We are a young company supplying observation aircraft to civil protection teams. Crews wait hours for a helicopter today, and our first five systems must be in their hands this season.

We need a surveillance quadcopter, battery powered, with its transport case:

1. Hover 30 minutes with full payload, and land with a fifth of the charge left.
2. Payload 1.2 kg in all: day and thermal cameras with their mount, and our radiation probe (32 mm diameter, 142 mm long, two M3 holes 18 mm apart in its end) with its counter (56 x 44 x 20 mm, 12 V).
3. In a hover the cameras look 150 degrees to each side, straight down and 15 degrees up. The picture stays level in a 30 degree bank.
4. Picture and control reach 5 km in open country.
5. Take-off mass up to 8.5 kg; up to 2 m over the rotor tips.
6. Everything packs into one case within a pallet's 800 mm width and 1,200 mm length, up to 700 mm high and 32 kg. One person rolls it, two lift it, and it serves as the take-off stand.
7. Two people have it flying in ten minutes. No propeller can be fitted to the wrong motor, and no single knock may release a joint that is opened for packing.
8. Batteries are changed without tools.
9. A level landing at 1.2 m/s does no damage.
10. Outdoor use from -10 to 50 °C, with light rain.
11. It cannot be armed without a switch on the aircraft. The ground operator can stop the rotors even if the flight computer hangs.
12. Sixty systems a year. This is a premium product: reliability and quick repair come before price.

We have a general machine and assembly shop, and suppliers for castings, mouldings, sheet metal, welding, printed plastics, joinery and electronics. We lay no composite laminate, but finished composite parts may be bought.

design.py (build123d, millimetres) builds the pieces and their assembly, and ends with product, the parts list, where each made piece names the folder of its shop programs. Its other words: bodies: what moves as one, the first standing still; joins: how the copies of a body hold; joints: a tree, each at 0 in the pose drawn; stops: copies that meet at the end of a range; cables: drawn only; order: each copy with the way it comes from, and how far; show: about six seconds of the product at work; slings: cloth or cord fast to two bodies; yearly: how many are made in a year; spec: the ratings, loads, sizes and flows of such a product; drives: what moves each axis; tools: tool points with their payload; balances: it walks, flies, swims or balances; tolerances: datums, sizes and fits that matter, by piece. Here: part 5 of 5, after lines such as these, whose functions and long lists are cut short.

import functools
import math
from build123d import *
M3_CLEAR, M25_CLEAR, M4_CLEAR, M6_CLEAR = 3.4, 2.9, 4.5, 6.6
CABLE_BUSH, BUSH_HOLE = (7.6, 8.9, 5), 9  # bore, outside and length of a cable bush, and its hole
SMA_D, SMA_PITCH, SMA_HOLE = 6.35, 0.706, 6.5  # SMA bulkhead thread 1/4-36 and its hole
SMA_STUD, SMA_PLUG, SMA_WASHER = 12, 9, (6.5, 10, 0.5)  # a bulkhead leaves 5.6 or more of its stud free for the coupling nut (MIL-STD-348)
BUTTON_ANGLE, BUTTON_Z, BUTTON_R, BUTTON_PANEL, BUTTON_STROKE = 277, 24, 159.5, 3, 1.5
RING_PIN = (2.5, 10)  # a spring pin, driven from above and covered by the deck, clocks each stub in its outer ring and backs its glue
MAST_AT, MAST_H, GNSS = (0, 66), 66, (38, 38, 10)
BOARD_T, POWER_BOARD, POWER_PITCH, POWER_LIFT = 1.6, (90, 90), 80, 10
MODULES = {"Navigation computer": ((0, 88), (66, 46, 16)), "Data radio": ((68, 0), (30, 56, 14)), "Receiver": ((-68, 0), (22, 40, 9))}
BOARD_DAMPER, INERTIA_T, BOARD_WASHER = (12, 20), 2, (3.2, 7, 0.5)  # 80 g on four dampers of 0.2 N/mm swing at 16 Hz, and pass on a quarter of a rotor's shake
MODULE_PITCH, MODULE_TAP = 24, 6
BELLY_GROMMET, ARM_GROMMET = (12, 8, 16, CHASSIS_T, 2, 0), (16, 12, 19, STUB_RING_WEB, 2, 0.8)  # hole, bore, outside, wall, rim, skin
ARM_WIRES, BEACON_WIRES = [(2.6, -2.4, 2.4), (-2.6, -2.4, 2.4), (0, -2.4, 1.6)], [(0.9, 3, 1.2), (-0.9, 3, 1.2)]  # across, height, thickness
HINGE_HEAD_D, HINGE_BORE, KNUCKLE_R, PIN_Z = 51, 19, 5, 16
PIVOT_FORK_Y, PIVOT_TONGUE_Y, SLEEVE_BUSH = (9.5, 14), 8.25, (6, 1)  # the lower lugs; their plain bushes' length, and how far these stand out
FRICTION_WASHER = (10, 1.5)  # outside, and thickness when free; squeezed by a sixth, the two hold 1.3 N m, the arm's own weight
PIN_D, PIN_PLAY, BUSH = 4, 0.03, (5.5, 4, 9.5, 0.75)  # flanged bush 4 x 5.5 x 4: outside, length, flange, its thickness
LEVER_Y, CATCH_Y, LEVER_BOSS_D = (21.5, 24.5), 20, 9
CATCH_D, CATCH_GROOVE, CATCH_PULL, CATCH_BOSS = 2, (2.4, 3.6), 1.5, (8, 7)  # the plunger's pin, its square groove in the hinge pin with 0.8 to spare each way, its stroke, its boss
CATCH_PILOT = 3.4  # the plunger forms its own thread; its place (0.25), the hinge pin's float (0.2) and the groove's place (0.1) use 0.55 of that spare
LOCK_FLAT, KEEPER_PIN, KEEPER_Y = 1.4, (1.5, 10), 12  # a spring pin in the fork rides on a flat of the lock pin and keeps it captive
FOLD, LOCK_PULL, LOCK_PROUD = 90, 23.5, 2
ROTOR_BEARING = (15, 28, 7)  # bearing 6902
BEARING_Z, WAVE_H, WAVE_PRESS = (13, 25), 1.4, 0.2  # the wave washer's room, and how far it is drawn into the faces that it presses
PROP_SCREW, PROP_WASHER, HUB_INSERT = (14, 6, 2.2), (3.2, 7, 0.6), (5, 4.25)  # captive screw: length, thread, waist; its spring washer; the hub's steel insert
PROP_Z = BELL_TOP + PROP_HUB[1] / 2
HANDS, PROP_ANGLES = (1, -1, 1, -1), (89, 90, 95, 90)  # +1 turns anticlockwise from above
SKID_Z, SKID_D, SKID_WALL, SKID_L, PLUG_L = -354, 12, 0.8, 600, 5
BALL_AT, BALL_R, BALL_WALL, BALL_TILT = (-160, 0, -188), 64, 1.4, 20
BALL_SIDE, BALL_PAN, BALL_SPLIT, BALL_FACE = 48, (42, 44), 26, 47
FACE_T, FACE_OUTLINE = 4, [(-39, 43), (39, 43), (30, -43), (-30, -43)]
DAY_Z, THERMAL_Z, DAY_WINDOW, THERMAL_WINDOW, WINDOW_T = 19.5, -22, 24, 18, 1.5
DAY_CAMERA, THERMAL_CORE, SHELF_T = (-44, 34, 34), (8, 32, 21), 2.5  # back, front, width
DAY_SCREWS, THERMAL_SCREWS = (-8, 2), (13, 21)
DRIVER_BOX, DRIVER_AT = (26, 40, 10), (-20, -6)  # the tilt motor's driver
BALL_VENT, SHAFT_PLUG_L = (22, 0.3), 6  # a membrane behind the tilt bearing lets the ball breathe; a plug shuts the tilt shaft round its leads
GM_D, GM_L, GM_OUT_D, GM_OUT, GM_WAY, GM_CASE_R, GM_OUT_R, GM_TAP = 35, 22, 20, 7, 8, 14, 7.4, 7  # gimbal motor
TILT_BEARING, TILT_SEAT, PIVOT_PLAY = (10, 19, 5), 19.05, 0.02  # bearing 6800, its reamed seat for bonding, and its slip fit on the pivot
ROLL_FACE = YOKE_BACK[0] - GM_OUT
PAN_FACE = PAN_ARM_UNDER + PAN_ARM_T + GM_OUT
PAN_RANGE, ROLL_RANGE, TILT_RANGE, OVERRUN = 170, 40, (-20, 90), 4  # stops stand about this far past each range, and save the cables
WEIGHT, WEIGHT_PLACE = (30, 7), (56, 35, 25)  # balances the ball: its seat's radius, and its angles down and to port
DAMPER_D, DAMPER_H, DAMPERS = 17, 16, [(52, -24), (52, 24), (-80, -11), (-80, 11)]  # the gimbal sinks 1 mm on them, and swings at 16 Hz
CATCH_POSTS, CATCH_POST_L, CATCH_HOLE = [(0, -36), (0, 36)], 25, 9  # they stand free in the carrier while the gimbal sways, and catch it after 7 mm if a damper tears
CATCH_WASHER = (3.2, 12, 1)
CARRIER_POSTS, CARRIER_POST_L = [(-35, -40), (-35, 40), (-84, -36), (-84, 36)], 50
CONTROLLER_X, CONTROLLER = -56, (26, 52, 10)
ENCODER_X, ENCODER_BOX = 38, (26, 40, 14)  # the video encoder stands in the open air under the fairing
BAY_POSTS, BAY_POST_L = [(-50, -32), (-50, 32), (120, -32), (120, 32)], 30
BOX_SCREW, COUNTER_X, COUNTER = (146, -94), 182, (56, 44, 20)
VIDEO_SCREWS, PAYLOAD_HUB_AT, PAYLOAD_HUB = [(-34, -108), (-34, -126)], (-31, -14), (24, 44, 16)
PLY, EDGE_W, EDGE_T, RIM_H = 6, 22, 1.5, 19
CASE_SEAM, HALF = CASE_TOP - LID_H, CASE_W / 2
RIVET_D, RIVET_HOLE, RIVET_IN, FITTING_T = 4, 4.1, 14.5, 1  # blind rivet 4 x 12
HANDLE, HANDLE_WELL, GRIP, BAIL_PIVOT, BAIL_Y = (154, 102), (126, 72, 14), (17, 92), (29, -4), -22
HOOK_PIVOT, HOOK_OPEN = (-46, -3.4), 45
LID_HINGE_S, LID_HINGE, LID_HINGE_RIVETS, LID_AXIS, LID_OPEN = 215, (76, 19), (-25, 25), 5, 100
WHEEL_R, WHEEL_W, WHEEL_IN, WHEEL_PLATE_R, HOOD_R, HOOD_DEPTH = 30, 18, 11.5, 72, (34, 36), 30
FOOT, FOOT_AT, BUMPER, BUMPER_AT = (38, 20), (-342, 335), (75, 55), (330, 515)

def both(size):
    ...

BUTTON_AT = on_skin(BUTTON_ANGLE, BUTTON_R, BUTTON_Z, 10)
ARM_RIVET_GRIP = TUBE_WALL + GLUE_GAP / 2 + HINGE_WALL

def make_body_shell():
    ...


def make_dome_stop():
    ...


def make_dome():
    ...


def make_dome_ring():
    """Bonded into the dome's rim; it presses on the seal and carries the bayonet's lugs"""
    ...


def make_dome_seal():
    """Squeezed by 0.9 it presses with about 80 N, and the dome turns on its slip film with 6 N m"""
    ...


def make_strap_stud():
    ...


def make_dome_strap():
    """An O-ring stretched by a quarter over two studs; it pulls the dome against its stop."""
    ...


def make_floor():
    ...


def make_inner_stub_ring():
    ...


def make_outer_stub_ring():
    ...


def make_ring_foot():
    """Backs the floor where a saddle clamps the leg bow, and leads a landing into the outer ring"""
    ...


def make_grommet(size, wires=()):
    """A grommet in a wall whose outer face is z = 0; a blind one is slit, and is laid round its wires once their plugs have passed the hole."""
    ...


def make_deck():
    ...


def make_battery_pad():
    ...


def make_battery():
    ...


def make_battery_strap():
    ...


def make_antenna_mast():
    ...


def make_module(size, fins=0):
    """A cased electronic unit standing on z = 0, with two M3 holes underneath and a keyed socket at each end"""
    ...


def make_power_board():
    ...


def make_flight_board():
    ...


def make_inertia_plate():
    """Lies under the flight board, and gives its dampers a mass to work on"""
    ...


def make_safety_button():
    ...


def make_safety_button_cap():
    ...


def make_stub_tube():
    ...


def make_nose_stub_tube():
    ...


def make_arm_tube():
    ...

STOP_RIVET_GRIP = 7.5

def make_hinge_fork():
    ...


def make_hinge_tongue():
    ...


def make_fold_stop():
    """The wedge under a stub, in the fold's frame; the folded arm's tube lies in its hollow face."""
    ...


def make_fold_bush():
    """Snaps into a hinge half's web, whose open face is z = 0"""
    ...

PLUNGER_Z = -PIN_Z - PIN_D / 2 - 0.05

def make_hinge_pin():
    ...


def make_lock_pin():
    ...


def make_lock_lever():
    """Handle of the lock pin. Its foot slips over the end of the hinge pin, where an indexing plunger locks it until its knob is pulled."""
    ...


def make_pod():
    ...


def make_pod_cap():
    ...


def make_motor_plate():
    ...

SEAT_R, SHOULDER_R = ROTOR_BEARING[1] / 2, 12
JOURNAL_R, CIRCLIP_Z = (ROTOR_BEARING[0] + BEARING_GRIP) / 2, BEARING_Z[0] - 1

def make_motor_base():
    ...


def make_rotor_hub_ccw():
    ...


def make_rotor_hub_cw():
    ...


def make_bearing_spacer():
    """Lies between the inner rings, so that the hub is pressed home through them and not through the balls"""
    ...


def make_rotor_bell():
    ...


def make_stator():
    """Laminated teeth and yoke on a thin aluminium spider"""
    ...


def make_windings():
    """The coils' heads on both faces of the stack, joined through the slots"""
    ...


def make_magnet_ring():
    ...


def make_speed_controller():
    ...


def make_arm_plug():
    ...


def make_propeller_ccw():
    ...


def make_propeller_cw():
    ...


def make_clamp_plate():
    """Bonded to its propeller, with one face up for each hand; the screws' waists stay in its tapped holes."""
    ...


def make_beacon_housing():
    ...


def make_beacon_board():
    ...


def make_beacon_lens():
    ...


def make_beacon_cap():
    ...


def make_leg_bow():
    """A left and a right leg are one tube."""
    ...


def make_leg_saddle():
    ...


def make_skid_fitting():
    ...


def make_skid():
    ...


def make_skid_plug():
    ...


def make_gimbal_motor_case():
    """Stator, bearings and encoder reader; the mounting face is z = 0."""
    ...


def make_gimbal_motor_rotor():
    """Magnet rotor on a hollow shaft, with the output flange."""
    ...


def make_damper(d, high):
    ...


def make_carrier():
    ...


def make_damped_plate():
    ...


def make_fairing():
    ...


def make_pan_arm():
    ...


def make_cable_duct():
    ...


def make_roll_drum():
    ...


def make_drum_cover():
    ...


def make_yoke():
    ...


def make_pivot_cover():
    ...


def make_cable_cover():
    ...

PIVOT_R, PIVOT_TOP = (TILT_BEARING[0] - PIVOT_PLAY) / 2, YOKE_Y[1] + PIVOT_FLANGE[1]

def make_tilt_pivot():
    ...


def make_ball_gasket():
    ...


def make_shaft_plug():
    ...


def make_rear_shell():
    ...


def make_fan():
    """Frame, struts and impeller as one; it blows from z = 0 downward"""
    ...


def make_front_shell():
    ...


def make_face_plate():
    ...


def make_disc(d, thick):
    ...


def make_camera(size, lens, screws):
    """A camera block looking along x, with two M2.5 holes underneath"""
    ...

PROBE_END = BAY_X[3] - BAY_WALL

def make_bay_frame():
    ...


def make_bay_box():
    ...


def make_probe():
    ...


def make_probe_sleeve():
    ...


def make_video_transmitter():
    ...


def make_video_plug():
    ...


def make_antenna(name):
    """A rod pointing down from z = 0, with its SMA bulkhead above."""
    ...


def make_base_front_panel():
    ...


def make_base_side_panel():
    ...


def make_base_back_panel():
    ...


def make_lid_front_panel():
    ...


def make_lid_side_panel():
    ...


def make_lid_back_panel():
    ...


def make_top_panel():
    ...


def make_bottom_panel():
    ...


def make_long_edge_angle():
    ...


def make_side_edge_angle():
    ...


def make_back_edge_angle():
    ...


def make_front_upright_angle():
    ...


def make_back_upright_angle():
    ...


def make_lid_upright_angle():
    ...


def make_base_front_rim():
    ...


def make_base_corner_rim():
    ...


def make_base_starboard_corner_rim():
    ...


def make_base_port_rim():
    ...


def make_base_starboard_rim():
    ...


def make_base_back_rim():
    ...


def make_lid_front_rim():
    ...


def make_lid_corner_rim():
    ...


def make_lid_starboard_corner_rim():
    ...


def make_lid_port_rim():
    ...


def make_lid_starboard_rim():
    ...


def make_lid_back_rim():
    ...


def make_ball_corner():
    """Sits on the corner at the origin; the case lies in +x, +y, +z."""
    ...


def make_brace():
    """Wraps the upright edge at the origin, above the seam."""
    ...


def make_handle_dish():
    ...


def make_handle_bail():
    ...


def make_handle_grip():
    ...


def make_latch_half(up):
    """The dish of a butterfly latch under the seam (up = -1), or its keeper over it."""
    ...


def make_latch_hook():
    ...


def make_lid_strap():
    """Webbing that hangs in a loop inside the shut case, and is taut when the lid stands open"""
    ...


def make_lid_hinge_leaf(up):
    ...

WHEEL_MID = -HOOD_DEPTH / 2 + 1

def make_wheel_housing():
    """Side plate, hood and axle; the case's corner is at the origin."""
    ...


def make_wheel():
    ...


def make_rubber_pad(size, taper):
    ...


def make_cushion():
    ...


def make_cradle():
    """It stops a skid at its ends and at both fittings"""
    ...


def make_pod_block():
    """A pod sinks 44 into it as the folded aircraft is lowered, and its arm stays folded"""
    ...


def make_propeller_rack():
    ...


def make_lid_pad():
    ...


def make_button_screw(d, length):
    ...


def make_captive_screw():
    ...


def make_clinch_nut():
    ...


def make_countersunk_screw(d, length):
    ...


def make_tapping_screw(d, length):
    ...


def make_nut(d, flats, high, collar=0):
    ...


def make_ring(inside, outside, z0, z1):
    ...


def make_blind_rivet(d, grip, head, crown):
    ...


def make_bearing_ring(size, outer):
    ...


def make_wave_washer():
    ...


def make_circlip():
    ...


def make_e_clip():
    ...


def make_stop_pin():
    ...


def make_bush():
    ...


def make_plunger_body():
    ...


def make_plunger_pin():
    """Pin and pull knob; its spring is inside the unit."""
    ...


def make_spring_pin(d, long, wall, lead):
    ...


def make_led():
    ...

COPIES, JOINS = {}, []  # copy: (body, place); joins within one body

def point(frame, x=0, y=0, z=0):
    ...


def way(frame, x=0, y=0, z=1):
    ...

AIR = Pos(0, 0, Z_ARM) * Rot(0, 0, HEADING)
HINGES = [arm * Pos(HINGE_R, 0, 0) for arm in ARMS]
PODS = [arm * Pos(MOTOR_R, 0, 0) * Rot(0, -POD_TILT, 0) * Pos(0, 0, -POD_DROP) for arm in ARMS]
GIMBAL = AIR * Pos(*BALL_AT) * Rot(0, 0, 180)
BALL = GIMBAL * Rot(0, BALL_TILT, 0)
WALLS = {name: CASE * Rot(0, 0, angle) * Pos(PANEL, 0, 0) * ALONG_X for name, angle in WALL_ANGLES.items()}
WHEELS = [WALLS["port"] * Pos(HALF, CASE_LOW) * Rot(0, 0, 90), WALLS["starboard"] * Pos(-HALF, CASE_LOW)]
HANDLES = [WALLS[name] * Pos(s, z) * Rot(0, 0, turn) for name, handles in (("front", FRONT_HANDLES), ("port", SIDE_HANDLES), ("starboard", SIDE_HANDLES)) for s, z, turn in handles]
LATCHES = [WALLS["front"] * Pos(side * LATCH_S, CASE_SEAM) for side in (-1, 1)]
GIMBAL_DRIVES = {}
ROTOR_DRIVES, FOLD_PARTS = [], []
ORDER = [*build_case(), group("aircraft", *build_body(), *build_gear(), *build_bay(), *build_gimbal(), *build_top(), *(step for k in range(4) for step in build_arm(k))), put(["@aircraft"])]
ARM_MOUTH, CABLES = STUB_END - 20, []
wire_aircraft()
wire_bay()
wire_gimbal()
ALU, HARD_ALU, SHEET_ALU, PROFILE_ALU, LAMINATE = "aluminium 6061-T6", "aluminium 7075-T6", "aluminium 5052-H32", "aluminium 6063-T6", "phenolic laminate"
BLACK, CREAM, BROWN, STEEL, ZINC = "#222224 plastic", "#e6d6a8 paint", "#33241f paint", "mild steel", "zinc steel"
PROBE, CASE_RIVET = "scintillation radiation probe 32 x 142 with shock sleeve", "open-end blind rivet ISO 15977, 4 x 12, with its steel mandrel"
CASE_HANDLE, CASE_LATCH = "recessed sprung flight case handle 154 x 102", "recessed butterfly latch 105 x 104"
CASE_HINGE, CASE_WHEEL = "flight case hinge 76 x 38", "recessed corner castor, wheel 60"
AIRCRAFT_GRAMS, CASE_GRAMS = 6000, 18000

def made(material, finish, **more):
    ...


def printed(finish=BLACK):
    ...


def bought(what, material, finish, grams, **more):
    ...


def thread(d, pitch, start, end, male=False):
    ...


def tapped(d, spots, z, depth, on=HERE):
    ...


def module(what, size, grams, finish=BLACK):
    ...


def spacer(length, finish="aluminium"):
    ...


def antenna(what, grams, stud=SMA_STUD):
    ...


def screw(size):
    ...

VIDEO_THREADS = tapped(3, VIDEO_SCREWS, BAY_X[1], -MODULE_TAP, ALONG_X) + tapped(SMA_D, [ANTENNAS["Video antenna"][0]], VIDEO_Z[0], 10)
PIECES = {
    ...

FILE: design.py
    "Tilt bearing inner ring": {"bought": "BEARING 6800"},
    "Rear ball shell": printed(),
    "Front ball shell": printed(),
    "Ball gasket": made("foam", "black foam"),
    "Ball vent": bought("self-adhesive protective vent 22, a breathing membrane on a polyester backing, IP67", "polyester", "white plastic", 0.1),
    "Shaft plug": bought("slit silicone plug 8 x 6, pierced for its leads", "silicone", "grey rubber", 0.3),
    "Face plate": printed(),
    "Day window": bought("coated glass window 24 x 1.5", "glass", "clear", 1.7),
    "Thermal window": bought("germanium window 18 x 1.5", "germanium", "#2b2f45 glass", 2),
    "Day camera": bought("10x zoom camera block with HD-SDI output, 12 V 0.3 A", "aluminium and glass", "#20242a paint", 105, threads=tapped(2.5, [(x, 0) for x in DAY_SCREWS], -DAY_CAMERA[2] / 2, GM_TAP)),
    "Thermal core": bought("thermal camera core 640 x 512 with composite video output, 5 V 0.2 A", "aluminium", "#20242a paint", 28, threads=tapped(2.5, [(x, 0) for x in THERMAL_SCREWS], -THERMAL_CORE[2] / 2, GM_TAP)),
    "Tilt driver": module("three-phase brushless motor driver 1.5 A on CAN, with encoder input, inertial sensor and 12 V and 5 V outlets", DRIVER_BOX, 10),
    "Ball fan": bought("axial fan 20 x 20 x 6, 5 V 0.4 W", "PBT", BLACK, 2.5),
    "Video encoder": module("video encoder with HD-SDI and composite inputs and Ethernet output, 12 V 0.3 A", ENCODER_BOX, 30, "aluminium"),
    "Bay frame": printed(CREAM),
    "Bay box": printed(CREAM),
    "Bay post": spacer(BAY_POST_L),
    "Payload hub": module("payload power and CAN hub, 12 V 1 A", PAYLOAD_HUB, 12, "#7a5a3a plastic"),
    "Video transmitter": bought("digital video transmitter 1.4 GHz with Ethernet input, 12 V 0.5 A", "aluminium", "black anodised", 55, threads=VIDEO_THREADS),
    "Video power plug": bought("keyed power plug XT30, angled", "PA6", "#c0202c plastic", 3),
    "Radiation probe": bought(PROBE, "aluminium", "aluminium", 110, threads=tapped(3, [(y, 0) for y in both(18)], PROBE_END, -MODULE_TAP)),
    "Probe sleeve": bought(PROBE, "foam", "#4a2c22 rubber", 12),
    "Probe counter": module("pulse counter with radio link, 12 V 0.1 A", COUNTER, 28),
    "Control antenna": antenna("rod antenna 433 MHz", 18),
    "Video antenna": antenna("rod antenna 1.4 GHz", 6, SMA_PLUG),
    "Probe antenna": antenna("whip antenna 2.4 GHz", 7),
    "Data antenna": antenna("rod antenna 868 MHz", 14),
    "SMA nut": bought("thin panel nut 1/4-36, hexagon 7.9, 1.8 thick, brass", "brass", "brass", 0.4, threads=[thread(SMA_D, SMA_PITCH, (0, 0, 0), (0, 0, 1.8))]),
    "SMA lock washer": bought("toothed lock washer 1/4 inch, 6.5 x 10 x 0.5", "phosphor bronze", "brass", 0.2),
    "Clinch nut M3": {"bought": "CLINCH M3"},
    "Washer M3": {"bought": "ISO7089 M3"},
    "Screw M2.5x8, thread lock": screw("M2.5x8"),
    "Screw M2.5x10, thread lock": screw("M2.5x10"),
    "Screw M3x6, thread lock": screw("M3x6"),
    "Screw M3x8, thread lock": screw("M3x8"),
    "Screw M3x12, thread lock": screw("M3x12"),
    "Screw M3x16, thread lock": screw("M3x16"),
    "Bell screw M3x8, thread lock": {"bought": "ISO10642 M3x8", "finish": "stainless steel"},
    "Propeller screw M3x14, captive": bought("captive button head screw M3 x 14, thread 6 long, 10.9, zinc flake", "alloy steel", ZINC, 0.75,
                                             threads=[thread(3, 0.5, (0, 0, PROP_SCREW[1] - PROP_SCREW[0]), (0, 0, -PROP_SCREW[0]), True)]),
    "Propeller washer": bought("conical spring washer DIN 6796 for M3, 3.2 x 7 x 0.6, 0.85 high when free", "spring steel", ZINC, 0.14),
    "Screw M3x25": screw("M3x25"),
    "Lock nut M3": {"bought": "ISO10511 M3"},
    "Tapping screw 2.2x6.5": {"bought": "TAPPING 2.2x6.5", "finish": "stainless steel"},
    "Tapping screw 2.2x9.5": {"bought": "TAPPING 2.2x9.5", "finish": "stainless steel"},
    "Tapping screw 2.9x9.5": {"bought": "TAPPING 2.9x9.5", "finish": "stainless steel"},
    "Tapping screw 2.9x13": {"bought": "TAPPING 2.9x13", "finish": "stainless steel"},
    "Top panel": made("plywood", BROWN),
    "Bottom panel": made("plywood", BROWN),
    "Base front panel": made("plywood", BROWN),
    "Base side panel": made("plywood", BROWN),
    "Base back panel": made("plywood", BROWN),
    "Lid front panel": made("plywood", BROWN),
    "Lid side panel": made("plywood", BROWN),
    "Lid back panel": made("plywood", BROWN),
    "Base front rim": made(PROFILE_ALU, "aluminium"),
    "Base corner rim": made(PROFILE_ALU, "aluminium"),
    "Base starboard corner rim": made(PROFILE_ALU, "aluminium"),
    "Base port rim": made(PROFILE_ALU, "aluminium"),
    "Base starboard rim": made(PROFILE_ALU, "aluminium"),
    "Base back rim": made(PROFILE_ALU, "aluminium"),
    "Lid front rim": made(PROFILE_ALU, "aluminium"),
    "Lid corner rim": made(PROFILE_ALU, "aluminium"),
    "Lid starboard corner rim": made(PROFILE_ALU, "aluminium"),
    "Lid port rim": made(PROFILE_ALU, "aluminium"),
    "Lid starboard rim": made(PROFILE_ALU, "aluminium"),
    "Lid back rim": made(PROFILE_ALU, "aluminium"),
    "Long edge angle": made(PROFILE_ALU, "aluminium"),
    "Side edge angle": made(PROFILE_ALU, "aluminium"),
    "Back edge angle": made(PROFILE_ALU, "aluminium"),
    "Front upright angle": made(PROFILE_ALU, "aluminium"),
    "Back upright angle": made(PROFILE_ALU, "aluminium"),
    "Lid upright angle": made(PROFILE_ALU, "aluminium"),
    "Foam cushion": made("foam", "dark grey foam"),
    "Foam cradle": made("foam", "dark grey foam"),
    "Propeller rack": made("foam", "dark grey foam"),
    "Pod block": made("foam", "dark grey foam"),
    "Lid pad": made("foam", "dark grey foam"),
    "Lid strap": bought("polyester webbing lid strap 20 x 380 with two eyelets", "fabric", "black fabric", 7),
    "Screw M4x16": {"bought": "ISO7380 M4x16", "finish": "blackened steel"},
    "Washer M4": {"bought": "ISO7089 M4"},
    "Lock nut M4": {"bought": "ISO10511 M4"},
    "Ball corner": bought("flight case ball corner 40", STEEL, ZINC, 32),
    "Seam brace": bought("flight case corner brace 30 x 40", STEEL, ZINC, 18),
    "Handle dish": bought(CASE_HANDLE, STEEL, ZINC, 222),
    "Handle bail": bought(CASE_HANDLE, STEEL, ZINC, 48),
    "Handle grip": bought(CASE_HANDLE, "rubber", "black rubber", 22),
    "Latch dish": bought(CASE_LATCH, STEEL, ZINC, 100),
    "Latch hook": bought(CASE_LATCH, STEEL, ZINC, 40),
    "Latch keeper": bought(CASE_LATCH, STEEL, ZINC, 55),
    "Base hinge leaf": bought(CASE_HINGE, STEEL, ZINC, 25),
    "Lid hinge leaf": bought(CASE_HINGE, STEEL, ZINC, 15),
    "Wheel housing": bought(CASE_WHEEL, "PA6", "#55555a plastic", 45),
    "Wheel": bought(CASE_WHEEL, "polyurethane", "#6b665c rubber", 55),
    "Case foot": bought("flight case foot 38 x 20 with moulded-in washer, for M6", "rubber", "black rubber", 24),
    "Case bumper": bought("rubber buffer 75 x 55 with moulded-in washer, for M6", "rubber", "black rubber", 260),
    "Screw M6x25": screw("M6x25"),
    "Washer M6": {"bought": "ISO7089 M6"},
    "Lock nut M6": {"bought": "ISO7040 M6"},
    "Case rivet": bought(CASE_RIVET, "aluminium AlMg3.5", "aluminium", 0.9, set=True),
    "Fitting rivet": bought(CASE_RIVET, "aluminium AlMg3.5", "aluminium", 0.9, set=True),
}


def hinge(name, on, moves, frame, axis, at=(0, 0, 0), **more):
    return {"name": name, "type": "hinge", "on": on, "moves": moves, "at": point(frame, *at), "axis": way(frame, *axis), **more}


def slide(name, on, moves, frame, axis, at, travel, **more):
    return {**hinge(name, on, moves, frame, axis, at, range=[0, travel], **more), "type": "slide"}


def arm_joints(k):
    n, parts = k + 1, FOLD_PARTS[k]
    freed = {f"catch {n}": CATCH_PULL}
    return [slide(f"lock {n}", "airframe", f"lock {n}", HINGES[k], (0, 1, 0), (0, 0, PIN_Z), LOCK_PULL, after=freed, holds_by=[parts["catch"], parts["pin"]]),
            slide(f"catch {n}", f"lock {n}", f"catch {n}", HINGES[k], (0, 0, -1), (0, CATCH_Y, PLUNGER_Z), CATCH_PULL, holds_by="hand"),  # the unit's own spring shoots it again
            hinge(f"fold {n}", "airframe", f"arm {n}", HINGES[k], (0, 1, 0), (0, 0, -PIN_Z), range=[0, FOLD], after={**freed, f"lock {n}": LOCK_PULL}, holds_by=[parts["lock"], parts["bush"]]),
            hinge(f"rotor {n}", f"arm {n}", f"rotor {n}", PODS[k], (0, 0, HANDS[k]), (0, 0, PROP_Z))]


def spin(turns):
    return {f"rotor {k + 1}": 360 * turns for k in range(4)}


def copies(piece, shape):
    return [at * shape for name, (_, at) in COPIES.items() if name.rpartition("-")[0] == piece]


if __name__ == "__main__":
    motor_case, motor_rotor = make_gimbal_motor_case(), make_gimbal_motor_rotor()
    assembly = Compound(children=[
        *copies("Body shell", make_body_shell()),  # Body shell
        *copies("Dome", make_dome()),  # Dome
        *copies("Dome ring", make_dome_ring()),  # Dome ring
        *copies("Dome stop", make_dome_stop()),  # Dome stop
        *copies("Dome seal", make_dome_seal()),  # Dome seal
        *copies("Strap stud", make_strap_stud()),  # Strap stud
        *copies("Dome strap", make_dome_strap()),  # Dome strap
        *copies("Floor", make_floor()),  # Floor
        *copies("Ring foot", make_ring_foot()),  # Ring foot
        *copies("Inner stub ring", make_inner_stub_ring()),  # Inner stub ring
        *copies("Outer stub ring", make_outer_stub_ring()),  # Outer stub ring
        *copies("Cable grommet", make_grommet(BELLY_GROMMET)),  # Cable grommet
        *copies("Arm grommet", make_grommet(ARM_GROMMET, ARM_WIRES)),  # Arm grommet
        *copies("Nose arm grommet", make_grommet(ARM_GROMMET, ARM_WIRES + BEACON_WIRES)),  # Nose arm grommet
        *copies("Deck", make_deck()),  # Deck
        *copies("Battery pad", make_battery_pad()),  # Battery pad
        *copies("Battery", make_battery()),  # Battery
        *copies("Battery strap", make_battery_strap()),  # Battery strap
        *copies("Antenna mast", make_antenna_mast()),  # Antenna mast
        *copies("Satellite antenna", make_module(GNSS)),  # Satellite antenna
        *copies("Power board", make_power_board()),  # Power board
        *copies("Flight board", make_flight_board()),  # Flight board
        *copies("Board spacer", make_ring(3, 6, 0, POWER_LIFT)),  # Board spacer
        *copies("Board damper", make_damper(*BOARD_DAMPER)),  # Board damper
        *copies("Inertia plate", make_inertia_plate()),  # Inertia plate
        *copies("Navigation computer", make_module(MODULES["Navigation computer"][1], 7)),  # Navigation computer
        *copies("Data radio", make_module(MODULES["Data radio"][1], 4)),  # Data radio
        *copies("Receiver", make_module(MODULES["Receiver"][1])),  # Receiver
        *copies("Safety button", make_safety_button()),  # Safety button
        *copies("Safety button cap", make_safety_button_cap()),  # Safety button cap
        *copies("Safety button nut", make_nut(12, 14, 2)),  # Safety button nut
        *copies("Stub tube", make_stub_tube()),  # Stub tube
        *copies("Nose stub tube", make_nose_stub_tube()),  # Nose stub tube
        *copies("Arm tube", make_arm_tube()),  # Arm tube
        *copies("Hinge fork", make_hinge_fork()),  # Hinge fork

        *copies("Hinge tongue", make_hinge_tongue()),  # Hinge tongue
        *copies("Hinge bush", make_bush()),  # Hinge bush
        *copies("Pivot bush", make_ring(PIN_D, BUSH[0], SLEEVE_BUSH[1] - SLEEVE_BUSH[0], SLEEVE_BUSH[1])),  # Pivot bush
        *copies("Friction washer", make_ring(BUSH[0], FRICTION_WASHER[0], 0, FRICTION_WASHER[1])),  # Friction washer
        *copies("Fold bush", make_fold_bush()),  # Fold bush
        *copies("Fold stop", make_fold_stop()),  # Fold stop
        *copies("Stop rivet", make_blind_rivet(RIVET_D, STOP_RIVET_GRIP, 8.4, 1.7)),  # Stop rivet
        *copies("Hinge pin", make_hinge_pin()),  # Hinge pin
        *copies("E-clip", make_e_clip()),  # E-clip
        *copies("Lock pin", make_lock_pin()),  # Lock pin
        *copies("Lock lever", make_lock_lever()),  # Lock lever
        *copies("Plunger body", make_plunger_body()),  # Plunger body
        *copies("Plunger pin", make_plunger_pin()),  # Plunger pin
        *copies("Spring pin", make_spring_pin(*KEEPER_PIN, 0.3, 0.35)),  # Spring pin
        *copies("Arm rivet", make_blind_rivet(2.4, ARM_RIVET_GRIP, 5, 0.8)),  # Arm rivet
        *copies("Ring pin", make_spring_pin(*RING_PIN, 0.5, 0.5)),  # Ring pin
        *copies("Pod", make_pod()),  # Pod
        *copies("Pod cap", make_pod_cap()),  # Pod cap
        *copies("Port lamp", make_led()),  # Port lamp
        *copies("Starboard lamp", make_led()),  # Starboard lamp
        *copies("Motor plate", make_motor_plate()),  # Motor plate
        *copies("Motor base", make_motor_base()),  # Motor base
        *copies("Rotor hub CCW", make_rotor_hub_ccw()),  # Rotor hub CCW
        *copies("Rotor hub CW", make_rotor_hub_cw()),  # Rotor hub CW
        *copies("Thread insert M3", make_ring(3, HUB_INSERT[0], -HUB_INSERT[1], 0)),  # Thread insert M3
        *copies("Bearing spacer", make_bearing_spacer()),  # Bearing spacer
        *copies("Rotor bell", make_rotor_bell()),  # Rotor bell
        *copies("Stator", make_stator()),  # Stator
        *copies("Windings", make_windings()),  # Windings
        *copies("Magnet ring", make_magnet_ring()),  # Magnet ring
        *copies("Rotor bearing outer ring", make_bearing_ring(ROTOR_BEARING, True)),  # Rotor bearing outer ring
        *copies("Rotor bearing inner ring", make_bearing_ring(ROTOR_BEARING, False)),  # Rotor bearing inner ring
        *copies("Wave washer", make_wave_washer()),  # Wave washer
        *copies("Circlip", make_circlip()),  # Circlip
        *copies("Speed controller", make_speed_controller()),  # Speed controller
        *copies("Arm plug", make_arm_plug()),  # Arm plug
        *copies("Propeller CCW", make_propeller_ccw()),  # Propeller CCW
        *copies("Propeller CW", make_propeller_cw()),  # Propeller CW
        *copies("Clamp plate", make_clamp_plate()),  # Clamp plate
        *copies("Beacon housing", make_beacon_housing()),  # Beacon housing
        *copies("Beacon board", make_beacon_board()),  # Beacon board
        *copies("Beacon lens", make_beacon_lens()),  # Beacon lens
        *copies("Beacon cap", make_beacon_cap()),  # Beacon cap
        *copies("Leg bow", make_leg_bow()),  # Leg bow
        *copies("Leg saddle", make_leg_saddle()),  # Leg saddle
        *copies("Skid fitting", make_skid_fitting()),  # Skid fitting
        *copies("Skid", make_skid()),  # Skid
        *copies("Skid plug", make_skid_plug()),  # Skid plug
        *copies("Carrier", make_carrier()),  # Carrier
        *copies("Carrier post", make_ring(3, 6, 0, CARRIER_POST_L)),  # Carrier post
        *copies("Gimbal controller", make_module(CONTROLLER)),  # Gimbal controller
        *copies("Fairing", make_fairing()),  # Fairing
        *copies("Gel damper", make_damper(DAMPER_D, DAMPER_H)),  # Gel damper
        *copies("Damped plate", make_damped_plate()),  # Damped plate
        *copies("Catch post", make_ring(3, 6, 0, CATCH_POST_L)),  # Catch post
        *copies("Catch washer", make_ring(*CATCH_WASHER[:2], 0, CATCH_WASHER[2])),  # Catch washer
        *copies("Pan motor case", motor_case),  # Pan motor case
        *copies("Pan motor rotor", motor_rotor),  # Pan motor rotor
        *copies("Roll motor case", motor_case),  # Roll motor case
        *copies("Roll motor rotor", motor_rotor),  # Roll motor rotor
        *copies("Tilt motor case", motor_case),  # Tilt motor case
        *copies("Tilt motor rotor", motor_rotor),  # Tilt motor rotor
        *copies("Pan arm", make_pan_arm()),  # Pan arm
        *copies("Cable duct", make_cable_duct()),  # Cable duct
        *copies("Cable bush", make_ring(*CABLE_BUSH[:2], 0, CABLE_BUSH[2])),  # Cable bush
        *copies("Stop pin", make_stop_pin()),  # Stop pin
        *copies("Balance weight", make_ring(M3_CLEAR, WEIGHT[0], 0, WEIGHT[1])),  # Balance weight
        *copies("Roll drum", make_roll_drum()),  # Roll drum
        *copies("Drum cover", make_drum_cover()),  # Drum cover
        *copies("Yoke", make_yoke()),  # Yoke
        *copies("Pivot cover", make_pivot_cover()),  # Pivot cover
        *copies("Cable cover", make_cable_cover()),  # Cable cover
        *copies("Tilt pivot", make_tilt_pivot()),  # Tilt pivot
        *copies("Tilt bearing outer ring", make_bearing_ring(TILT_BEARING, True)),  # Tilt bearing outer ring
        *copies("Tilt bearing inner ring", make_bearing_ring(TILT_BEARING, False)),  # Tilt bearing inner ring
        *copies("Rear ball shell", make_rear_shell()),  # Rear ball shell
        *copies("Front ball shell", make_front_shell()),  # Front ball shell
        *copies("Ball gasket", make_ball_gasket()),  # Ball gasket
        *copies("Ball vent", make_disc(*BALL_VENT)),  # Ball vent
        *copies("Shaft plug", make_shaft_plug()),  # Shaft plug
        *copies("Face plate", make_face_plate()),  # Face plate
        *copies("Day window", make_disc(DAY_WINDOW, WINDOW_T)),  # Day window
        *copies("Thermal window", make_disc(THERMAL_WINDOW, WINDOW_T)),  # Thermal window
        *copies("Day camera", make_camera(DAY_CAMERA, DAY_WINDOW + 4, DAY_SCREWS)),  # Day camera
        *copies("Thermal core", make_camera(THERMAL_CORE, THERMAL_WINDOW, THERMAL_SCREWS)),  # Thermal core
        *copies("Tilt driver", make_module(DRIVER_BOX)),  # Tilt driver
        *copies("Ball fan", make_fan()),  # Ball fan
        *copies("Video encoder", make_module(ENCODER_BOX, 4)),  # Video encoder
        *copies("Bay frame", make_bay_frame()),  # Bay frame
        *copies("Bay box", make_bay_box()),  # Bay box
        *copies("Bay post", make_ring(3, 6, 0, BAY_POST_L)),  # Bay post
        *copies("Payload hub", make_module(PAYLOAD_HUB)),  # Payload hub
        *copies("Video transmitter", make_video_transmitter()),  # Video transmitter
        *copies("Video power plug", make_video_plug()),  # Video power plug
        *copies("Radiation probe", make_probe()),  # Radiation probe
        *copies("Probe sleeve", make_probe_sleeve()),  # Probe sleeve
        *copies("Probe counter", make_module(COUNTER)),  # Probe counter
        *copies("Control antenna", make_antenna("Control antenna")),  # Control antenna
        *copies("Video antenna", make_antenna("Video antenna")),  # Video antenna
        *copies("Probe antenna", make_antenna("Probe antenna")),  # Probe antenna
        *copies("Data antenna", make_antenna("Data antenna")),  # Data antenna
        *copies("SMA nut", make_nut(SMA_D, 7.9, 1.8)),  # SMA nut
        *copies("SMA lock washer", make_ring(*SMA_WASHER[:2], 0, SMA_WASHER[2])),  # SMA lock washer
        *copies("Clinch nut M3", make_clinch_nut()),  # Clinch nut M3
        *copies("Washer M3", make_ring(*BOARD_WASHER[:2], 0, BOARD_WASHER[2])),  # Washer M3
        *copies("Screw M2.5x8, thread lock", make_button_screw(2.5, 8)),  # Screw M2.5x8, thread lock
        *copies("Screw M2.5x10, thread lock", make_button_screw(2.5, 10)),  # Screw M2.5x10, thread lock
        *copies("Screw M3x6, thread lock", make_button_screw(3, 6)),  # Screw M3x6, thread lock
        *copies("Screw M3x8, thread lock", make_button_screw(3, 8)),  # Screw M3x8, thread lock
        *copies("Screw M3x12, thread lock", make_button_screw(3, 12)),  # Screw M3x12, thread lock
        *copies("Screw M3x16, thread lock", make_button_screw(3, 16)),  # Screw M3x16, thread lock
        *copies("Bell screw M3x8, thread lock", make_countersunk_screw(3, 8)),  # Bell screw M3x8, thread lock
        *copies("Propeller screw M3x14, captive", make_captive_screw()),  # Propeller screw M3x14, captive
        *copies("Propeller washer", make_ring(*PROP_WASHER[:2], 0, PROP_WASHER[2])),  # Propeller washer
        *copies("Screw M3x25", make_button_screw(3, 25)),  # Screw M3x25
        *copies("Lock nut M3", make_nut(3, 5.5, 2.4, 1.6)),  # Lock nut M3
        *copies("Tapping screw 2.2x6.5", make_tapping_screw(2.2, 6.5)),  # Tapping screw 2.2x6.5
        *copies("Tapping screw 2.2x9.5", make_tapping_screw(2.2, 9.5)),  # Tapping screw 2.2x9.5
        *copies("Tapping screw 2.9x9.5", make_tapping_screw(2.9, 9.5)),  # Tapping screw 2.9x9.5
        *copies("Tapping screw 2.9x13", make_tapping_screw(2.9, 13)),  # Tapping screw 2.9x13
        *copies("Top panel", make_top_panel()),  # Top panel
        *copies("Bottom panel", make_bottom_panel()),  # Bottom panel
        *copies("Base front panel", make_base_front_panel()),  # Base front panel
        *copies("Base side panel", make_base_side_panel()),  # Base side panel
        *copies("Base back panel", make_base_back_panel()),  # Base back panel
        *copies("Lid front panel", make_lid_front_panel()),  # Lid front panel
        *copies("Lid side panel", make_lid_side_panel()),  # Lid side panel
        *copies("Lid back panel", make_lid_back_panel()),  # Lid back panel
        *copies("Base front rim", make_base_front_rim()),  # Base front rim
        *copies("Base corner rim", make_base_corner_rim()),  # Base corner rim
        *copies("Base starboard corner rim", make_base_starboard_corner_rim()),  # Base starboard corner rim
        *copies("Base port rim", make_base_port_rim()),  # Base port rim
        *copies("Base starboard rim", make_base_starboard_rim()),  # Base starboard rim
        *copies("Base back rim", make_base_back_rim()),  # Base back rim
        *copies("Lid front rim", make_lid_front_rim()),  # Lid front rim
        *copies("Lid corner rim", make_lid_corner_rim()),  # Lid corner rim
        *copies("Lid starboard corner rim", make_lid_starboard_corner_rim()),  # Lid starboard corner rim
        *copies("Lid port rim", make_lid_port_rim()),  # Lid port rim
        *copies("Lid starboard rim", make_lid_starboard_rim()),  # Lid starboard rim
        *copies("Lid back rim", make_lid_back_rim()),  # Lid back rim
        *copies("Long edge angle", make_long_edge_angle()),  # Long edge angle
        *copies("Side edge angle", make_side_edge_angle()),  # Side edge angle
        *copies("Back edge angle", make_back_edge_angle()),  # Back edge angle
        *copies("Front upright angle", make_front_upright_angle()),  # Front upright angle
        *copies("Back upright angle", make_back_upright_angle()),  # Back upright angle
        *copies("Lid upright angle", make_lid_upright_angle()),  # Lid upright angle
        *copies("Foam cushion", make_cushion()),  # Foam cushion
        *copies("Foam cradle", make_cradle()),  # Foam cradle
        *copies("Propeller rack", make_propeller_rack()),  # Propeller rack
        *copies("Pod block", make_pod_block()),  # Pod block
        *copies("Lid pad", make_lid_pad()),  # Lid pad
        *copies("Lid strap", make_lid_strap()),  # Lid strap
        *copies("Screw M4x16", make_button_screw(4, 16)),  # Screw M4x16
        *copies("Washer M4", make_ring(4.3, 9, 0, 0.8)),  # Washer M4
        *copies("Lock nut M4", make_nut(4, 7, 3.2, 1.8)),  # Lock nut M4
        *copies("Ball corner", make_ball_corner()),  # Ball corner
        *copies("Seam brace", make_brace()),  # Seam brace
        *copies("Handle dish", make_handle_dish()),  # Handle dish
        *copies("Handle bail", make_handle_bail()),  # Handle bail
        *copies("Handle grip", make_handle_grip()),  # Handle grip
        *copies("Latch dish", make_latch_half(-1)),  # Latch dish
        *copies("Latch hook", make_latch_hook()),  # Latch hook
        *copies("Latch keeper", make_latch_half(1)),  # Latch keeper
        *copies("Base hinge leaf", make_lid_hinge_leaf(-1)),  # Base hinge leaf
        *copies("Lid hinge leaf", make_lid_hinge_leaf(1)),  # Lid hinge leaf
        *copies("Wheel housing", make_wheel_housing()),  # Wheel housing
        *copies("Wheel", make_wheel()),  # Wheel
        *copies("Case foot", make_rubber_pad(FOOT, 4)),  # Case foot
        *copies("Case bumper", make_rubber_pad(BUMPER, 4)),  # Case bumper
        *copies("Screw M6x25", make_button_screw(6, 25)),  # Screw M6x25
        *copies("Washer M6", make_ring(6.4, 12, 0, 1.6)),  # Washer M6
        *copies("Lock nut M6", make_nut(6, 10, 5.2, 1.8)),  # Lock nut M6
        *copies("Case rivet", make_blind_rivet(RIVET_D, PLY + EDGE_T, 8.4, 1.7)),  # Case rivet
        *copies("Fitting rivet", make_blind_rivet(RIVET_D, PLY + EDGE_T + FITTING_T, 8.4, 1.7)),  # Fitting rivet
    ])

product = {
    "name": "Surveillance quadcopter drone on its flight case",
    "yearly": 60,
    "pieces": {name: entry if "bought" in entry else {"folder": name.lower().replace(" ", "_"), **entry} for name, entry in PIECES.items()},
    "bodies": {body: [name for name, (on, _) in COPIES.items() if on == body] for body in dict.fromkeys(on for on, _ in COPIES.values())},
    "joins": JOINS,
    "joints": [
        *[hinge(f"latch {k}", "case", f"latch {k}", at, (1, 0, 0), (0, *HOOK_PIVOT), range=[0, HOOK_OPEN], holds_by=[f"Latch hook-{k}", f"Latch keeper-{k}"]) for k, at in enumerate(LATCHES, 1)],
        hinge("lid", "case", "lid", WALLS["back"], (1, 0, 0), (0, CASE_SEAM, LID_AXIS), range=[0, LID_OPEN], after={"latch 1": HOOK_OPEN, "latch 2": HOOK_OPEN}),
        *[hinge(f"handle {k}", "case", f"handle {k}", at, (-1, 0, 0), (0, *BAIL_PIVOT), range=[0, 90], holds_by="hand") for k, at in enumerate(HANDLES, 1)],  # each unit's own spring lays it flat again
        slide("take-off", "lid", "airframe", AIR, (0, 0, 1), (0, 0, SKID_Z), 300, loose=True),
        *[hinge(f"wheel {k}", "case", f"wheel {k}", at, (0, 0, 1), (WHEEL_IN, WHEEL_IN, WHEEL_MID)) for k, at in enumerate(WHEELS, 1)],
        slide("safety button", "airframe", "button", AIR * BUTTON_AT, (0, 0, -1), (0, 0, 0), BUTTON_STROKE),
        *[joint for k in range(4) for joint in arm_joints(k)],
        # the gimbal's ranges are its controller's; the stops stand just past them
        hinge("pan", "airframe", "pan arm", GIMBAL, (0, 0, 1), (0, 0, PAN_FACE), range=[-PAN_RANGE, PAN_RANGE]),
        hinge("roll", "pan arm", "yoke", GIMBAL, (1, 0, 0), (ROLL_FACE, 0, 0), range=[-ROLL_RANGE, ROLL_RANGE]),
        hinge("tilt", "yoke", "ball", GIMBAL, (0, 1, 0), range=[end - BALL_TILT for end in TILT_RANGE]),
    ],
    "slings": [[f"Lid strap-{k}", "case", "lid"] for k in (1, 2)],
    "stops": [{"joint": f"{joint} {k + 1}", "at": end, "between": [parts[one], parts[other]]} for k, parts in enumerate(FOLD_PARTS)
              for joint, end, one, other in (("lock", LOCK_PULL, "lock", "keeper"), ("fold", FOLD, "tube", "stop"))],
    "drives": [*[{"joint": f"rotor {k + 1}", "by": by, "rated": 0.7, "peak": 0.9, "speed": 2900 * 6} for k, by in enumerate(ROTOR_DRIVES)],
               *[{"joint": joint, "by": by, "rated": 0.1, "peak": 0.2, "speed": 120} for joint, by in GIMBAL_DRIVES.items()]],
    "tools": [{"on": "Face plate-1", "at": point(BALL, BALL_FACE + FACE_T, 0, 0), "payload_kg": 0}],
    "balances": True,
    # Rails
    #   22.2 V, 30 A in a hover and 58 A at full thrust: battery, red and black pair to the power board's XT60, an XT30 pair down each arm.
    #   The pack's own protection guards this rail; no fuse lies in the motors' supply. The flight board reads its voltage, and lands with a fifth left.
    #   12 V 3 A, converter on the power board: gimbal controller (1.3 A, fuse 2 A), payload hub (0.7 A, fuse 1 A).
    #   5 V 3 A, converter on the power board: navigation computer (0.6 A, fuse 1 A), data radio (0.8 A, fuse 1.5 A).
    #   5 V 1 A, a converter of its own on the power board: flight board, with a 250 mA fuse each for satellite antenna and receiver, and one of 500 mA for the beacon.
    #   3.3 V 0.6 A, regulator on the flight board: controller, inertial sensor, barometer, stop gates.
    # Drives and sensors
    #   Rotors: a 30 A speed controller in each pod, three phase wires to the windings, a pair to the lamp; the supply pair and a grey lead from the
    #   flight board are one loom with plugs at both ends, which pass the hinge's bore and the grommet's hole. Across the fold it lies in a braid, in two nylon bushes.
    #   At 7.4 kg each hovers at 2260 rpm on 0.53 N m, and lifts 30 N at 2900 rpm on 0.87 N m, inside the controller's limit of 14.5 A: 1.65 times the weight.
    #   A hover takes 502 W at the shafts; at 82 % for motors, controllers and wires, and with 40 W for the other rails, it draws 655 W.
    #   Half an hour takes 74 % of the pack, and 32 minutes leave a fifth.
    #   Pan and roll motors: gimbal controller, a black lead to the windings and a blue one to the encoder; the roll leads run through the pan shaft.
    #   Tilt motor: the tilt driver in the ball, a lead each to windings and encoder. A red lead brings it 12 V and CAN from the gimbal controller through
    #   all three hollow shafts; its outlets feed both cameras and the fan.
    #   Video: a brown coaxial lead from each camera through the three shafts to the video encoder (12 V from the gimbal controller), and a grey
    #   Ethernet lead from there to the video transmitter.
    #   Satellite antenna (serial for the fix, I2C for the compass), receiver and beacon: flight board, 5 V and signal; the aerials hang on black
    #   coaxial leads, but the video one screws into its transmitter.
    #   Video transmitter and probe counter: payload hub; the probe and the navigation computer each have a lead to the counter.
    #   Stop: the four rotor signals pass AND gates. The latching safety button opens them and so permits arming; once armed, they hold themselves open,
    #   and neither the button nor its lead can shut them. The ground stop on the receiver's switched output breaks that hold and shuts them without
    #   the processor, and the speed controllers stop. The battery's plug cuts every rail.
    "cables": CABLES,
    "order": ORDER,
    "show": [
        {"move": spin(2), "seconds": 1, "steady": True},
        {"move": {**spin(6), "take-off": 200, "pan": 40, "tilt": 20}, "seconds": 1.3, "steady": True},
        {"move": {**spin(11), "pan": -140, "roll": 20, "tilt": 65}, "seconds": 1.7, "steady": True},
        {"move": {**spin(15), "pan": 0, "roll": -20, "tilt": -25}, "seconds": 1.3, "steady": True},
        {"move": {**spin(18), "take-off": 0, "roll": 0, "tilt": 0}, "seconds": 1.2, "steady": True},
    ],
    "tolerances": {
        **{half: {"features": [{"at": [x, y, 0], "d": d, "size": "H7", "position": 0.05} for x in (-PIN_Z, PIN_Z)]}
           for half, y, d in (("Hinge fork", sum(PIVOT_FORK_Y) / 2, PIN_D), ("Hinge tongue", 0, BUSH[0]))},
        "Lock lever": {"features": [{"at": [0, CATCH_Y, PLUNGER_Z - CATCH_BOSS[1] / 2], "d": CATCH_PILOT, "position": 0.5}]},
        "Motor base": {"features": [{"at": [SEAT_R, 0, z + ROTOR_BEARING[2] / 2], "size": "H6"} for z in BEARING_Z]},
        **{f"Rotor hub {hand}": {"features": [{"at": [JOURNAL_R, 0, BEARING_Z[1]], "size": "js6"}]} for hand in ("CCW", "CW")},
        "Tilt pivot": {"features": [{"at": [PIVOT_R, 0, BALL_SIDE - TILT_BEARING[2] / 2], "size": "h6"}]},
    },
    "spec": {"grams": AIRCRAFT_GRAMS + CASE_GRAMS, "volts": 22.2, "watts": 655, "run_hours": 0.5, "use": "outdoor", "celsius": [-10, 50],  # watts in a hover
             "loads": [{"joint": "fold 1", "newton_metres": 15},  # the lock's rating
                       {"on": "Rotor hub CCW-1", "newtons": 32, "way": way(PODS[0]), "at": point(PODS[0], z=PROP_Z)}]},  # a rotor's full thrust on a cold day
}
